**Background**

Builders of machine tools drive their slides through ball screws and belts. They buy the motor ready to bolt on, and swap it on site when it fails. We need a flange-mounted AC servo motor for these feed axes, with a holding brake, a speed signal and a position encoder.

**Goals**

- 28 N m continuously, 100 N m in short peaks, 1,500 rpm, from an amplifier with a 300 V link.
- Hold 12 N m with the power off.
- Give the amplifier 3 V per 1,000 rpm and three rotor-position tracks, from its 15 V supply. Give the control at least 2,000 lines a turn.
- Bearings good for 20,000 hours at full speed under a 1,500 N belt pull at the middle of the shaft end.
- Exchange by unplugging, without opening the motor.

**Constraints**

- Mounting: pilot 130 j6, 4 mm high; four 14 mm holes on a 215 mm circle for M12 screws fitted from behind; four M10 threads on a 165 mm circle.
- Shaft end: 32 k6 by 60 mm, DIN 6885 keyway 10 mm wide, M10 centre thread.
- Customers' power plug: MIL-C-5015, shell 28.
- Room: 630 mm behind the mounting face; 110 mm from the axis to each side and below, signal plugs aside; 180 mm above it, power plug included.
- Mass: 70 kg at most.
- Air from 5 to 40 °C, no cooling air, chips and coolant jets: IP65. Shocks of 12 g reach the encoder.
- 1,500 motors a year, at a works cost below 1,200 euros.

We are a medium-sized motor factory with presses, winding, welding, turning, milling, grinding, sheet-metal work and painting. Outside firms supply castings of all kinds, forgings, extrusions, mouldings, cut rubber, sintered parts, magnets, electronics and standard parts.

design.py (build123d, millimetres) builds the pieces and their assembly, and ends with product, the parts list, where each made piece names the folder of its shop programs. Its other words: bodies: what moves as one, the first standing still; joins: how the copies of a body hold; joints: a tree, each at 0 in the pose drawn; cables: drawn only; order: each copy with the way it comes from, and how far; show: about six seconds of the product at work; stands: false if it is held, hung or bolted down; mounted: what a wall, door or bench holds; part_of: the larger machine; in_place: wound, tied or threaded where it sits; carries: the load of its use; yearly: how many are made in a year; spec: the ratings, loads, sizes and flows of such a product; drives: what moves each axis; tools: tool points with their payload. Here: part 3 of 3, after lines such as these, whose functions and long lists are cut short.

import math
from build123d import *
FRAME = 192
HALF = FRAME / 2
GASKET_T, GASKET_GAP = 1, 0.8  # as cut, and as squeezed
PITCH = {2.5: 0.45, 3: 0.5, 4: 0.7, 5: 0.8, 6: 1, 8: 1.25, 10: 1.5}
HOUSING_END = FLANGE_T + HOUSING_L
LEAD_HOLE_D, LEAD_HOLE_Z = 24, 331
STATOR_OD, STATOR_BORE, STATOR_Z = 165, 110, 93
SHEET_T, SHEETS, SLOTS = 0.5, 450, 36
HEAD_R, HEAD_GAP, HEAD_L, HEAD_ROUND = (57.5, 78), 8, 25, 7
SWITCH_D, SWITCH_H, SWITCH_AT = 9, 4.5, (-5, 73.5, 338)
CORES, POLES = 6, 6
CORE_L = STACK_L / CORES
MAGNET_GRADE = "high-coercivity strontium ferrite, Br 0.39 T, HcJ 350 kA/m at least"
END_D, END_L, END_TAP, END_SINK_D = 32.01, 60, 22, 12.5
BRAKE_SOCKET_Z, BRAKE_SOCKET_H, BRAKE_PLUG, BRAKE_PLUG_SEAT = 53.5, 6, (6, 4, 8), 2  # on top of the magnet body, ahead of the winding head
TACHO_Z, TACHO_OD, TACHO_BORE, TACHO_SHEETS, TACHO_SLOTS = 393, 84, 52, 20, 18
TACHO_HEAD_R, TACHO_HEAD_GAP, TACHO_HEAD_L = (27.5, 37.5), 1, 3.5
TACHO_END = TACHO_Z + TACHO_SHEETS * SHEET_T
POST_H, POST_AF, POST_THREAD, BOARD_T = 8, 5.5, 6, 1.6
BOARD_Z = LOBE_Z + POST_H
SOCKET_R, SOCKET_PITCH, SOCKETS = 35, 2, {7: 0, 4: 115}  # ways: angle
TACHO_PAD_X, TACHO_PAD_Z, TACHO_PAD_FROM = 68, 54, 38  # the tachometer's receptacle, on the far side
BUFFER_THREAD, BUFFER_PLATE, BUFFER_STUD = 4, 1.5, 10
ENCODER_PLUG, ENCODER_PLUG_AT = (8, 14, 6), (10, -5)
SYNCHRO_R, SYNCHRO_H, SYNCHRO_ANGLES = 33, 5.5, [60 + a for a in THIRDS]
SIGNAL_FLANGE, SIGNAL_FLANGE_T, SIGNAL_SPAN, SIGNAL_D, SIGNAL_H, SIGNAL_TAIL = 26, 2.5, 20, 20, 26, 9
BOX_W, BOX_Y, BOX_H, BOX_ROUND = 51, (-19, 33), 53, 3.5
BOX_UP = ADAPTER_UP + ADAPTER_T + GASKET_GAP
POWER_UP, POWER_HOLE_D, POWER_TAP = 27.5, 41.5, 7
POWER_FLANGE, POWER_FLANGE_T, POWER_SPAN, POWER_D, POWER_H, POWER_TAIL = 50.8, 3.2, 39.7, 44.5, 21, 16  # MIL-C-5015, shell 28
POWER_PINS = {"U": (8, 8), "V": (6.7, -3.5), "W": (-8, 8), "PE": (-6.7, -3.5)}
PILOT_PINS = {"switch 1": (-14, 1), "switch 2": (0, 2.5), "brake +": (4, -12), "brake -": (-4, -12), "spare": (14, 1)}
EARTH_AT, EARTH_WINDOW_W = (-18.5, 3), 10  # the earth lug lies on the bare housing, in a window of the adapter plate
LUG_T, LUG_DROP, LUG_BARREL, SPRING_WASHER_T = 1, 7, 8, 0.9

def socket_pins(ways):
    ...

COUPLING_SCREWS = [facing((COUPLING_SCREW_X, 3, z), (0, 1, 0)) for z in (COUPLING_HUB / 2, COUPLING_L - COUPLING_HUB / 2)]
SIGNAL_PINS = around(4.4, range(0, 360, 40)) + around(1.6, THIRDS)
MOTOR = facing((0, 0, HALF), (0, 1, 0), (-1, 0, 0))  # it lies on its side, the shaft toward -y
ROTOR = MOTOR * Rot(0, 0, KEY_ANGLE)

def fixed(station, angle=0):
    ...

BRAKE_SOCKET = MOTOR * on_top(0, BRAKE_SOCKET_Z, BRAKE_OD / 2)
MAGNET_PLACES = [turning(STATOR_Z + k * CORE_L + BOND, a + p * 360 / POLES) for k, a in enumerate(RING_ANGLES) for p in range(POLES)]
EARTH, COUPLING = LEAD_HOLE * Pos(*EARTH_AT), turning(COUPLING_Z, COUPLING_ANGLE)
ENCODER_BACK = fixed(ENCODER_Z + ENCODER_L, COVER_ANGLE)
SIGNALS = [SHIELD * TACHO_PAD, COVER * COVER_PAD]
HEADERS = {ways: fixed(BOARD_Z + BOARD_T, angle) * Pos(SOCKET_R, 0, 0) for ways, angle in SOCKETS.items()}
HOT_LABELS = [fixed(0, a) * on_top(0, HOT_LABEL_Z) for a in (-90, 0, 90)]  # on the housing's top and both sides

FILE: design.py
# ---------------------------------------------------------------- product

def copies(name, count, first=1):
    return [f"{name}-{k}" for k in range(first, first + count)]


def one(*names, k=1):
    return [f"{name}-{k}" for name in names]


def spot(place, point=(0, 0, 0)):
    return [round(v, 2) for v in (place * Pos(*point)).position]


def heading(place, way=(0, 0, 1)):
    return [round(v, 4) for v in (place * Pos(*way)).position - place.position]


def put(names, way, travel):
    return {"put": [names] if isinstance(names, str) else names, "from": way, "travel": travel}


def group(name, *steps):
    return {"group": name, "steps": list(steps)}


def made(name, material, finish):
    return {name: {"folder": name.lower().replace(" ", "_"), "material": material, "finish": finish}}


def bought(name, material, finish, grams, **more):
    return {"bought": name, "material": material, "finish": finish, "grams": grams, **more}


def thread(male, size, start, end):
    return {"male": male, "d": size, "pitch": PITCH[size], "from": list(start), "to": list(end)}


def cable(d, finish, *points):
    """points: a place, a point in it and the cable's way there."""
    return {"d": d, "finish": finish, "through": [["frame", spot(place, point), heading(place, way)] for place, point, way in points]}


def to_pin(d, finish, start, pin, bend):
    """A lead that rises through the lead hole and turns forward into its contact's crimp barrel."""
    x, y, station = start
    height, cup = BOX_UP + POWER_UP + pin[1], LEAD_HOLE_Z - BOX_Y[1] - GASKET_GAP + POWER_TAIL
    bends_at = [(MOTOR, (x, height - bend, station), (0, 1, 0))] if bend else []
    return cable(d, finish, (MOTOR, start, (0, 1, 0)), *bends_at, (MOTOR, (pin[0], height, cup), (0, 0, -1)))


def brake_lead(x, finish, pin):
    """Both leads lie in one stiff glass sleeve, which is laid in the housing's channel before the stator goes in. It slides there: it is drawn forward
    and plugged in while the drive end stands 70 off, then drawn back taut from the lead hole, so that no slack is left near the armature."""
    run, bend, rise = STATOR_OD / 2 + 1.8, 7, LEAD_HOLE_Z - 7
    lead = to_pin(1.6, finish, (x, run + bend, rise), pin, 8)
    lead["through"][:0] = cable(1.6, finish, (BRAKE_SOCKET, (x, 0, BRAKE_PLUG_SEAT + BRAKE_PLUG[2]), (0, 0, 1)), (MOTOR, (x, run - bend, BRAKE_SOCKET_Z), (0, 1, 0)),
                                (MOTOR, (x, run, BRAKE_SOCKET_Z + bend), (0, 0, 1)), (MOTOR, (x, run, rise - bend), (0, 0, 1)))["through"]
    return lead


def tacho_lead(y, finish):
    """A lead that leaves the tachometer's head, rounds the board's edge and enters its plug."""
    place, level, (x, _, z) = fixed(0, SOCKETS[4]), TACHO_END + 2.5, PLUG_END
    return cable(1, finish, (place, (TACHO_HEAD_R[1] - 0.1, y, level), (1, 0, 0)), (place, (46, y, level), (1, 0, 0)), (place, (51, y, level + 4.75), (0, 0, 1)),
                 (HEADERS[4], (11, y, z), (-1, 0, 0)), (HEADERS[4], (x, y, z), (-1, 0, 0)))


def output_lead(y, pin):
    """A lead that hangs in a loop between the board's plug and its pin, so that the plug can be drawn and the board turned."""
    place, (x, _, z), bend, low = fixed(0, SOCKETS[7]), PLUG_END, 3.2, TACHO_Z + 5
    start, level, end = SOCKET_R + x, BOARD_Z + BOARD_T + z, HOUSING_END + TACHO_PAD_Z + pin.Y
    down, up = start + bend, start + 3 * bend + (0 if pin.Y > 0 else 1.2)
    return cable(1, "grey rubber", *[(place, point, way) for point, way in (
        ((start, y, level), (1, 0, 0)), ((down, y, level - bend), (0, 0, -1)), ((down, y, low), (0, 0, -1)), (((down + up) / 2, y, low - (up - down) / 2), (1, 0, 0)),
        ((up, y, low), (0, 0, 1)), ((up, pin.X, end - bend), (0, 0, 1)), ((up + bend, pin.X, end), (1, 0, 0)), ((TACHO_PAD_X - SIGNAL_TAIL, pin.X, end), (1, 0, 0)))])


def encoder_cable():
    """Its loop in the cover's nose pays out 80 mm, so that the cover lifts clear before the plug is drawn."""
    (x, y), bend, centre = ENCODER_PLUG_AT, 12.5, 23
    return cable(4, "black rubber", *[(ENCODER_BACK, point, way) for point, way in (
        ((x, y, ENCODER_PLUG[2]), (0, 0, 1)), ((x, y, centre), (0, 0, 1)), ((x - bend, y + 1, centre + bend), (-1, 0, 0)),
        ((x - 2 * bend, y / 2, centre), (0, 0, -1)), ((x - bend, 0, centre - bend), (1, 0, 0)))], (SIGNALS[1], (0, 0, -SIGNAL_TAIL), (0, 0, 1)))


FRONT, REAR, UP, KEY_SIDE = heading(MOTOR, (0, 0, -1)), heading(MOTOR), [0, 0, 1], heading(ROTOR, (1, 0, 0))
PAINT, CAST, BLACK = "#52556a paint", "aluminium A356", "blackened steel"
WIRE = "enamelled copper wire 1.25, class F, 590 m, wound in three phases"
BRAKE = "permanent-magnet holding brake 14 N m, 24 V 20 W, magnet body 86 with keyed 2-way socket and plug"
ARMATURE = "permanent-magnet holding brake 14 N m, armature with diaphragm and hub, bore 35"
ENCODER = "optical incremental encoder 58, synchro flange, 2500 lines with index, 5 V 120 mA, to 100 C"
BUFFER = "silicone rubber buffer mount 15 x 15 M4, two studs 10 mm, 55 Shore A, to 180 C"
HOT_BEARING = "FKM seals, polyurea grease to 150 C"
POWER_PLUG = "power receptacle MIL-C-5015 shell 28, rear-release crimp contacts 4 x 46 A and 5 x 13 A, earth contact joined to the shell, 500 V"
HEADER = "Harwin Datamate side-entry header with latched plug, 2 mm, {} ways, 3 A, to 125 C"
INSULATION = "aramid-polyester-aramid laminate NMN, class F 155 C"
SIGNAL_PLUG = "signal receptacle 20, square flange, 12 pins, 7.5 A, insert with coding positions"
SHEET_COPIES = copies("Stator sheet", SHEETS)
TACHO_COPIES = copies("Tacho sheet", TACHO_SHEETS)
OUTPUT_PINS = sorted((place.position for place in SIGNAL_PINS[1:8]), key=lambda pin: round(pin.X, 1))
POWER_PARTS = one("Power receptacle flange", "Power receptacle shell", "Power receptacle insert", "Earth strap")
CONTACTS = copies("Power pin", 4) + copies("Pilot pin", 5)
SIGNAL_PARTS = ("Signal receptacle flange", "Signal receptacle shell", "Signal receptacle insert", "Signal receptacle contacts")
HEADS = one("Front winding head", "Rear winding head")
ARMATURE_PARTS = one("Brake hub", "Brake armature", "Brake diaphragm")
RINGS = [(f"Rotor core-{k + 1}", copies("Magnet", POLES, k * POLES + 1)) for k in range(CORES)]
PLUG_END = (8.25, 0, 2.4)

product = {
    "name": "AC servo motor MAC112C with brake, tachometer and encoder",
    "yearly": 1500,
    "pieces": {
        **made("Housing", "aluminium 6063-T6", PAINT),
        **made("Front flange", CAST, "aluminium"),
        **made("Rear shield", CAST, PAINT),
        **made("Feedback housing", CAST, PAINT),
        **made("Encoder cover", CAST, PAINT),
        **made("Connector box", CAST, PAINT),
        **made("Adapter plate", "aluminium 6061-T6", PAINT),
        **made("Box lid", "aluminium 5052-H32", PAINT),
        **made("Rating plate", "aluminium 5052-H32", "aluminium"),
        **made("Box label", "PET", "white plastic"),
        **made("Rim label", "PET", "white plastic"),
        **made("Hot label", "PET", "yellow plastic"),
        **made("Stator sheet", "electrical steel M400-50A", "steel"),
        **made("Lead bush", "PTFE", "white plastic"),
        **made("Drive shaft", "steel C45", "steel"),
        **made("Rotor core", "structural steel S355", "steel"),
        **made("Side plate", "aluminium 6061-T6", "aluminium"),
        **made("Bearing retainer", "mild steel S235", "zinc steel"),
        **made("Bearing bush", "steel C45", "steel"),
        **made("Tacho hub", "free-cutting steel 11SMnPb30", "steel"),
        **made("Tacho sheet", "electrical steel M400-50A", "steel"),
        **made("Hall board", "FR4", "green plastic"),
        **made("Encoder carrier", "aluminium 6061-T6", "aluminium"),
        **made("Adapter gasket", "rubber FKM", "black rubber"),
        **made("Box gasket", "rubber FKM", "black rubber"),
        **made("Power gasket", "rubber FKM", "black rubber"),
        **made("Lid gasket", "rubber FKM", "black rubber"),
        **made("Cover gasket", "rubber NBR", "black rubber"),
        "Slot liner": bought(f"creased slot liner 0.3 x 231, {INSULATION}", "aramid laminate", "#e8e0c8 plastic", 3.2),
        "Slot wedge": bought(f"formed U slot closer 0.35 x 231, {INSULATION}", "aramid laminate", "#d8c890 plastic", 1.3),
        "Phase separator": bought(f"phase insulation tape 0.25 x 24, {INSULATION}", "aramid laminate", "#e8e0c8 plastic", 5.5),
        "Coil side": bought(WIRE, "copper", "copper", 127),
        "Front winding head": bought(WIRE, "copper", "copper", 960),
        "Rear winding head": bought(WIRE, "copper", "copper", 960),

        "Tacho winding": bought("enamelled copper wire 0.5, class F, wound in three phases of 80 turns", "copper", "copper", 40),
        "Lacing": bought("polyester lacing tape 2 mm", "polyester", "#e6dcc0 plastic", 4),
        "Thermal switch": bought("bimetal winding protector 9 mm, opens at 140 C, 2.5 A", "steel", "white plastic", 2),
        "Magnet": bought(f"arc magnet 108 x 88 x 37.4, 50 degrees, {MAGNET_GRADE}", "ferrite", "#303030 plastic", 78),
        "Tacho magnet": bought("ferrite ring magnet 50.6 x 40 x 17, Br 0.39 T, six radial poles, magnetised to its index notch", "ferrite", "#303030 plastic", 63),
        "Rotor band": bought("glass-fibre banding tape in epoxy, three layers", "glass fibre", "#c8b878 plastic", 62),
        "Front bearing inner ring": bought(f"ball bearing 6307-2RS, 35 x 80 x 21, {HOT_BEARING}", "bearing steel", "steel", 130),
        "Front bearing outer ring": bought(f"ball bearing 6307-2RS, 35 x 80 x 21, {HOT_BEARING}", "bearing steel", "steel", 330),
        "Rear bearing inner ring": bought(f"ball bearing 6306-2RS, 30 x 72 x 19, {HOT_BEARING}", "bearing steel", "steel", 100),
        "Rear bearing outer ring": bought(f"ball bearing 6306-2RS, 30 x 72 x 19, {HOT_BEARING}", "bearing steel", "steel", 250),
        "Front circlip": bought("shaft circlip DIN 471 35 x 1.5, groove 33 x 1.6", "spring steel", BLACK, 4.1, flexible=True),
        "Rear circlip": bought("shaft circlip DIN 471 30 x 1.5, groove 28.6 x 1.6", "spring steel", BLACK, 3.2, flexible=True),
        "Tacho circlip": bought("shaft circlip DIN 471 20 x 1.2, groove 19 x 1.3", "spring steel", BLACK, 1.3, flexible=True),
        "Shaft seal": bought("rotary shaft seal 35 x 52 x 7, type AS, FKM", "rubber FKM", "black rubber", 17.9),
        "Wave spring": bought("wave spring washer for bearing 6306, 71.6 x 61 x 0.8, free height 6, 160 N", "spring steel", "bright steel", 7),
        "Brake body": bought(BRAKE, "steel", "zinc steel", 560),
        "Brake magnet": bought(BRAKE, "samarium cobalt", "#303030 plastic", 70),
        "Brake coil": bought(BRAKE, "copper", "copper", 190),
        "Brake socket": bought(BRAKE, "PPS-GF40", "black plastic", 0.5),
        "Brake plug": bought(BRAKE, "PPS-GF40", "black plastic", 0.4),
        "Brake shim": bought("shim rings 35 x 45, five of 0.1, steel, DIN 988", "steel", "bright steel", 2.5),
        "Brake hub": bought(ARMATURE, "steel", "zinc steel", 390),
        "Brake armature": bought(ARMATURE, "steel", "steel", 140),
        "Brake diaphragm": bought(ARMATURE, "spring steel", BLACK, 11),
        "Brake key": bought("parallel key DIN6885 A 10 x 8 x 32, steel C45", "steel C45", "bright steel", 18.75),
        "Tacho key": bought("parallel key DIN6885 A 6 x 6 x 14, steel C45", "steel C45", "bright steel", 3.59),
        "Stator key": bought("key steel DIN 6880 6 x 6 x 225, steel C45", "steel C45", "bright steel", 63),
        "Clamp washer": bought("large or penny washer ISO7093 M4, 12 x 1, zinc steel", "steel", "zinc steel", 0.8),
        "Board post": bought("male-female hexagon standoff M3 x 8 + 6, 5.5 across flats, brass", "brass", "brass", 1.78,
                             threads=[thread(True, 3, (0, 0, -0.75), (0, 0, -POST_THREAD)), thread(False, 3, (0, 0, POST_H), (0, 0, POST_H - POST_THREAD))]),
        "Output socket": bought(HEADER.format(7), "PPS-GF40", "black plastic", 0.7),
        "Output plug": bought(HEADER.format(7), "PPS-GF40", "black plastic", 0.5),
        "Tacho socket": bought(HEADER.format(4), "PPS-GF40", "black plastic", 0.4),
        "Tacho plug": bought(HEADER.format(4), "PPS-GF40", "black plastic", 0.3),
        "Coupling": bought("bellows coupling 23 x 29 with clamp hubs, bores 10 and 6", "aluminium", "stainless steel", 20,
                           threads=[thread(False, 2.5, spot(place, (0, 0, -3.5)), spot(place, (0, 0, -10))) for place in COUPLING_SCREWS]),
        **{f"Buffer {end} plate": bought(BUFFER, "zinc steel", "zinc steel", 2.9, threads=[thread(True, 4, (0, 0, 0), (0, 0, -BUFFER_STUD))]) for end in ("foot", "head")},
        "Buffer rubber": bought(BUFFER, "silicone", "black rubber", 2.4, flexible=True),
        "Encoder body": bought(ENCODER, "aluminium", "aluminium", 290),
        "Encoder plug": bought(ENCODER, "PBT-GF30 V0", "black plastic", 1),
        "Encoder shaft": bought(ENCODER, "stainless steel", "stainless steel", 7.5),
        "Synchro clamp": bought("synchro-flange clamp 12 for M3", "stainless steel", "stainless steel", 3),
        "Power receptacle flange": bought(POWER_PLUG, "aluminium", PAINT, 11),
        "Power receptacle shell": bought(POWER_PLUG, "brass", "nickel", 70),
        "Power receptacle insert": bought(POWER_PLUG, "PBT-GF30 V0", "#2c2622 plastic", 30),
        "Earth strap": bought(POWER_PLUG, "brass", "silver", 0.6),
        "Power pin": bought(POWER_PLUG, "brass", "silver", 4),
        "Pilot pin": bought(POWER_PLUG, "brass", "silver", 0.9),
        "Earth lug": bought("ring terminal M4 for 6 mm2, bent 90 degrees", "copper", "tin", 2),
        "Signal receptacle flange": bought(SIGNAL_PLUG, "zinc", PAINT, 7),
        "Signal receptacle shell": bought(SIGNAL_PLUG, "brass", "nickel", 24),
        "Signal receptacle insert": bought(SIGNAL_PLUG, "PBT-GF30 V0", "#2c2622 plastic", 3),
        "Signal receptacle contacts": bought(SIGNAL_PLUG, "brass", "gold", 2),
        "Drive pin": bought("grooved pin 2 x 5, round head, steel, ISO 8746", "steel", "zinc steel", 0.2),
        "Earth washer": bought("spring lock washer M4, DIN 127 B, 4.1 x 7.6 x 0.9", "zinc steel", "zinc steel", 0.19),
        "Box washer": bought("serrated contact washer M4, 4.3 x 7 x 0.5", "spring steel", "zinc steel", 0.09),
        **{name: bought("serrated contact washer M3, 3.2 x 5.5 x 0.45", "spring steel", "zinc steel", 0.05) for name in ("Power washer", "Lid washer")},
        "Plate pin": {"bought": "ISO2338 4x10"},
        "Ring pin": {"bought": "ISO2338 2.5x8"},
        "Tacho pin": {"bought": "ISO2338 4x20"},
        "Carrier O-ring": {"bought": "ORING 87x1.5"},
        "Receptacle O-ring": {"bought": "ORING 17x1.5", "material": "rubber FKM"},
        "Spigot O-ring": {"bought": "ORING 170x2", "material": "rubber FKM"},
        "Feedback O-ring": {"bought": "ORING 112x1.5", "material": "rubber FKM"},
        # Screws, posts and studs are set with medium thread locker, but the earth, adapter, box, power and lid screws carry the earth: they go in dry
        "Flange screw": {"bought": "ISO4762 M6x25", "finish": BLACK},
        "Shield screw": {"bought": "ISO4762 M6x25", "finish": BLACK},
        "Brake screw": {"bought": "ISO4762 M5x20"},
        "Tacho screw": {"bought": "ISO4762 M4x8"},
        "Board screw": {"bought": "ISO7045 M3x6"},
        "Feedback screw": {"bought": "ISO4762 M4x20"},
        "Coupling screw": {"bought": "ISO4762 M2.5x8"},
        "Carrier nut": {"bought": "ISO10511 M4"},
        "Synchro screw": {"bought": "ISO4762 M3x10"},
        "Cover screw": {"bought": "ISO4762 M4x20", "finish": BLACK},
        "Adapter screw": {"bought": "ISO10642 M4x16", "finish": BLACK},
        "Box screw": {"bought": "ISO4762 M4x14", "finish": BLACK},
        "Earth screw": {"bought": "ISO4762 M4x10"},
        "Power screw": {"bought": "ISO7045 M3x10", "finish": BLACK},
        "Lid screw": {"bought": "ISO7045 M3x8", "finish": BLACK},
        "Signal screw": {"bought": "ISO7045 M2.5x8"},
    },
    "bodies": {
        "frame": ["Housing-1"],
        "rotor": one("Drive shaft", "Ring pin", "Rotor band", "Front bearing inner ring", "Rear bearing inner ring", "Front circlip", "Rear circlip",
                     "Tacho circlip", "Brake key", "Tacho key", "Tacho hub", "Tacho magnet", "Coupling", "Encoder shaft")
        + ARMATURE_PARTS + copies("Rotor core", CORES) + copies("Magnet", CORES * POLES) + copies("Side plate", 2) + copies("Plate pin", 2)
        + copies("Brake shim", 2) + copies("Coupling screw", 2),
    },
    "joins": [
        *[[a, b, "weld"] for a, b in zip(SHEET_COPIES, SHEET_COPIES[1:])],  # flush laser seams along the back of the stack
        *[[name, "Housing-1", "glue"] for name in SHEET_COPIES + ["Stator key-1"]],
        *[[f"{name}-{k + 1}", f"Coil side-{k + 1}", "glue"] for name in ("Slot liner", "Slot wedge") for k in range(SLOTS)],  # impregnating resin
        *[[name, head, "glue"] for name, head in (*zip(copies("Lacing", 2) + copies("Phase separator", 2), 2 * HEADS), ("Thermal switch-1", HEADS[1]))],  # tied on, then set in the resin
        *[[name, head, "glue"] for name in copies("Coil side", SLOTS)[::SLOTS // 3] for head in HEADS],  # sides and heads are one unbroken winding
        *[[name, SHEET_COPIES[0], "glue"] for name in copies("Slot liner", SLOTS)],  # the resin bonds them to every sheet
        *[[a, b, "glue"] for a, b in zip(TACHO_COPIES, TACHO_COPIES[1:])],  # bonding varnish
        ["Tacho winding-1", TACHO_COPIES[0], "glue"],  # varnished into the coated slots of every sheet
        *[[name, "Drive shaft-1", "press"] for name in one("Front bearing inner ring", "Rear bearing inner ring") + copies("Plate pin", 2) + copies("Side plate", 2) + copies("Rotor core", CORES)],
        *[[magnet, core, "glue"] for core, magnets in RINGS for magnet in magnets],
        *[["Rotor band-1", name, "glue"] for name in copies("Side plate", 2)],  # its epoxy bonds it to the magnets too
        ["Tacho magnet-1", "Tacho hub-1", "glue"],
        # Medium retaining compound, to 150 C, fills the seat and the key's flanks, so that the speed signal has no backlash; a puller draws the hub off
        ["Tacho hub-1", "Drive shaft-1", "glue"],
        ["Ring pin-1", "Tacho hub-1", "press"],
        ["Tacho pin-1", "Rear shield-1", "press"],
        ["Bearing bush-1", "Rear shield-1", "press"],
        ["Shaft seal-1", "Front flange-1", "press"],
        ["Coupling-1", "Drive shaft-1", "clamp"],
        ["Coupling-1", "Encoder shaft-1", "clamp"],
        *[[name, "Encoder body-1", "clamp"] for name in copies("Synchro clamp", 3)],
        ["Output socket-1", "Hall board-1", "solder"],
        ["Tacho socket-1", "Hall board-1", "solder"],
        *[[name, "Housing-1", "press"] for name in copies("Drive pin", 2)],
        ["Box label-1", "Connector box-1", "glue"],
        ["Rim label-1", "Front flange-1", "glue"],
        *[[name, "Housing-1", "glue"] for name in copies("Hot label", 3)],
    ],
    "joints": [{"name": "rotor", "type": "hinge", "on": "frame", "moves": "rotor", "at": spot(MOTOR), "axis": FRONT}],
    "drives": [{"joint": "rotor", "by": ["Coil side-1", "Magnet-1"], "rated": 28, "peak": 100, "speed": 9000, "brake": True}],
    "tools": [{"on": "Drive shaft-1", "at": spot(MOTOR, (0, 0, -END_L / 2)), "payload_kg": 150}],
    # Rails, all from the amplifier and the control in the cabinet, which holds the fuses, the current limit and the stop circuit:
    #   300 V link, 30 A, 105 A peak: power pins U, V, W -> three leads of 6 mm2 -> winding; pin PE -> 6 mm2 -> earth lug on the housing
    #     earth goes on from pin PE by its strap to the shell; by serrated washers and screws to the box, its lid and the adapter plate;
    #     and by the sunk screws, in bare countersinks, to the housing again
    #   24 V, 0.85 A: two pilot pins -> two PTFE leads in the housing's channel -> plug and socket -> brake coil
    #   24 V sensing loop, 10 mA: two pilot pins -> two leads -> thermal switch
    #   tachometer winding -> three phase leads and the star point -> Hall board
    #   5 V, 120 mA: encoder receptacle -> screened cable -> encoder, which returns A, B and index
    # The leads into the box are cut to length and carry their crimped contacts, which pass the lead hole and are pushed home through the open lid
    "cables": [
        to_pin(4.4, "black rubber", (4.5, HEAD_R[1] - 0.2, 337), POWER_PINS["U"], 23),
        to_pin(4.4, "brown rubber", (5, HEAD_R[1] - 0.5, 330), POWER_PINS["V"], 16),
        to_pin(4.4, "grey rubber", (-5, HEAD_R[1] - 0.5, 330), POWER_PINS["W"], 16),
        to_pin(4.4, "green rubber", (EARTH_AT[0], HALF + LUG_T + LUG_BARREL, LEAD_HOLE_Z - EARTH_AT[1] + LUG_DROP), POWER_PINS["PE"], None),
        to_pin(1.4, "white rubber", (SWITCH_AT[0] - 1.5, SWITCH_AT[1] + SWITCH_H, SWITCH_AT[2]), PILOT_PINS["switch 1"], 24),
        to_pin(1.4, "white rubber", (SWITCH_AT[0] + 1.5, SWITCH_AT[1] + SWITCH_H, SWITCH_AT[2]), PILOT_PINS["switch 2"], 24),
        brake_lead(1.2, "red rubber", PILOT_PINS["brake +"]),
        brake_lead(-1.2, "blue rubber", PILOT_PINS["brake -"]),
        *[tacho_lead(y, f"{colour} rubber") for y, colour in zip(socket_pins(4), ("yellow", "orange", "red", "blue"))],
        *[output_lead(y, pin) for y, pin in zip(socket_pins(7), OUTPUT_PINS)],
        encoder_cable(),
    ],
    "order": [
        group("stator", {"put": SHEET_COPIES[:1]}, *[put(name, REAR, 5) for name in SHEET_COPIES[1:]],
              put(copies("Slot liner", SLOTS), REAR, 240), {"put": copies("Coil side", SLOTS), "in_place": "wound"}, put(copies("Slot wedge", SLOTS), REAR, 245),
              {"put": HEADS, "in_place": "wound"}, {"put": copies("Phase separator", 2), "in_place": "wound"},  # the heads are formed, tier by tier, once the slots are shut
              put("Thermal switch-1", UP, 15), {"put": copies("Lacing", 2), "in_place": "tied"}),
        # Plates and cores go on bare, at 200 C. The magnets are bonded on the cold rotor and banded; it is then magnetised, and balanced by drilling the side plates
        group("rotor", {"put": ["Drive shaft-1"]}, put("Plate pin-1", KEY_SIDE, 15), put("Side plate-1", REAR, 380),
              *[put(core, REAR, 380 - k * CORE_L) for k, (core, _) in enumerate(RINGS)], put("Plate pin-2", KEY_SIDE, 15), put("Side plate-2", REAR, 150),
              *[put(name, heading(place, (1, 0, 0)), 20) for name, place in zip(copies("Magnet", CORES * POLES), MAGNET_PLACES)], {"put": ["Rotor band-1"], "in_place": "wound"},
              put("Brake shim-2", FRONT, 145), put("Brake key-1", KEY_SIDE, 15), put(ARMATURE_PARTS, FRONT, 145), put("Brake shim-1", FRONT, 100),
              put(one("Rear bearing inner ring", "Rear bearing outer ring"), REAR, 105), put("Rear circlip-1", REAR, 85)),
        group("drive end", {"put": ["Front flange-1"]}, put(one("Front bearing inner ring", "Front bearing outer ring"), REAR, 30), put("Bearing retainer-1", REAR, 15),
              put(one("Brake body", "Brake magnet", "Brake coil", "Brake socket"), REAR, 15), put(copies("Brake screw", 4), REAR, 50), put("Spigot O-ring-1", REAR, 55),
              put("@rotor", REAR, 135), put("Front circlip-1", FRONT, 80), put("Shaft seal-1", FRONT, 75), put("Brake plug-1", UP, 10)),
        group("shield", {"put": ["Rear shield-1"]}, put("Bearing bush-1", FRONT, 35), put("Tacho pin-1", REAR, 55), put("Wave spring-1", FRONT, 35), put("Spigot O-ring-2", FRONT, 15)),
        group("tacho rotor", {"put": ["Tacho hub-1"]}, put("Ring pin-1", FRONT, 12), put("Tacho magnet-1", REAR, 25)),
        group("tacho stator", {"put": TACHO_COPIES[:1]}, *[put(name, REAR, 5) for name in TACHO_COPIES[1:]], {"put": ["Tacho winding-1"], "in_place": "wound"}),
        group("board", {"put": ["Hall board-1"]}, put(one("Output socket", "Output plug"), REAR, 10), put(one("Tacho socket", "Tacho plug"), REAR, 10)),
        group("feedback", {"put": ["Feedback housing-1"]}, put("Feedback O-ring-1", FRONT, 10),
              *[put(one("Buffer foot plate", "Buffer rubber", "Buffer head plate", k=k), REAR, 20) for k in (1, 2, 3)]),
        group("encoder", {"put": ["Encoder carrier-1"]}, put("Carrier O-ring-1", REAR, 10), put(one("Encoder body", "Encoder shaft", "Encoder plug"), REAR, 20),
              *[put(name, heading(place, (1, 0, 0)), 15) for name, place in zip(copies("Synchro clamp", 3), [fixed(0, a) for a in SYNCHRO_ANGLES])],
              put(copies("Synchro screw", 3), REAR, 50)),
        group("cover", {"put": ["Encoder cover-1"]}, put("Receptacle O-ring-2", heading(SIGNALS[1]), 10), put(one(*SIGNAL_PARTS, k=2), heading(SIGNALS[1]), 15),
              put(copies("Signal screw", 4, 5), heading(SIGNALS[1]), 35)),
        group("box", {"put": ["Connector box-1"]}, put("Power gasket-1", FRONT, 10), put(POWER_PARTS, FRONT, 25),
              put(copies("Power washer", 4), FRONT, 25), put(copies("Power screw", 4), FRONT, 35)),
        {"put": ["Housing-1"]},
        put("Stator key-1", REAR, 275), put("@stator", REAR, 310),  # a strip beside the channel of the brake's leads is left free of glue
        # The rotor's magnets pull sideways: a fixture holds the shaft by both centre holes while it goes in
        put("@drive end", FRONT, 450), put(copies("Flange screw", 8), FRONT, 40),
        put("Tacho key-1", KEY_SIDE, 15),
        put("@shield", REAR, 115), put(copies("Shield screw", 4), REAR, 35),
        put("Lead bush-1", UP, 12), put("Earth lug-1", UP, 10), put("Earth washer-1", UP, 12), put("Earth screw-1", UP, 25),
        put("Adapter gasket-1", UP, 12), put("Adapter plate-1", UP, 12), put(copies("Adapter screw", 4), UP, 25),
        put("Box gasket-1", UP, 10), put("@box", UP, 10), put(copies("Box washer", 4), UP, 50), put(copies("Box screw", 4), UP, 65),
        put(CONTACTS, REAR, 75), put("Lid gasket-1", REAR, 25), put("Box lid-1", REAR, 25), put(copies("Lid washer", 4), REAR, 25), put(copies("Lid screw", 4), REAR, 30),
        put("@tacho rotor", REAR, 80), put("Tacho circlip-1", REAR, 55), put("@tacho stator", REAR, 75),
        put(copies("Clamp washer", 3), REAR, 35), put(copies("Tacho screw", 3), REAR, 40), put(copies("Board post", 3), REAR, 40),
        put("@board", REAR, 55), put(copies("Board screw", 3), REAR, 30),
        put("Receptacle O-ring-1", heading(SIGNALS[0]), 10), put(one(*SIGNAL_PARTS), heading(SIGNALS[0]), 15), put(copies("Signal screw", 4), heading(SIGNALS[0]), 35),
        put("Coupling-1", REAR, 15), put("Coupling screw-1", heading(COUPLING, (0, 1, 0)), 20),
        put("@feedback", REAR, 60), put(copies("Feedback screw", 3), REAR, 60),
        put("@encoder", REAR, 20), put(copies("Carrier nut", 3), REAR, 50), put("Coupling screw-2", heading(COUPLING, (0, 1, 0)), 70),
        put("Cover gasket-1", REAR, 65), put("@cover", REAR, 70), put(copies("Cover screw", 4), REAR, 60),
        put("Rating plate-1", UP, 10), put(copies("Drive pin", 2), UP, 10), put(one("Box label", "Rim label"), UP, 10),
        *[put(name, heading(place), 10) for name, place in zip(copies("Hot label", 3), HOT_LABELS)],
    ],
    "show": [
        {"move": {"rotor": 90}, "seconds": 1},
        {"move": {"rotor": 1170}, "seconds": 2.5},
        {"move": {"rotor": 450}, "seconds": 1.5},
        {"move": {"rotor": 360}, "seconds": 1},
    ],
    "carries": [{"on": ["Drive shaft-1"], "newtons": 1500}],
    "stands": False, "mounted": ["Front flange-1"], "part_of": "machine tool's feed axis",
    "spec": {"grams": 60000, "size": [FRAME, 630, 254], "volts": 300, "watts": 4400, "ip": 65,
             "mates": [["Front flange-1", "PCD 215"]], "loads": [{"joint": "rotor", "newton_metres": 100}]},  # the peak torque
}
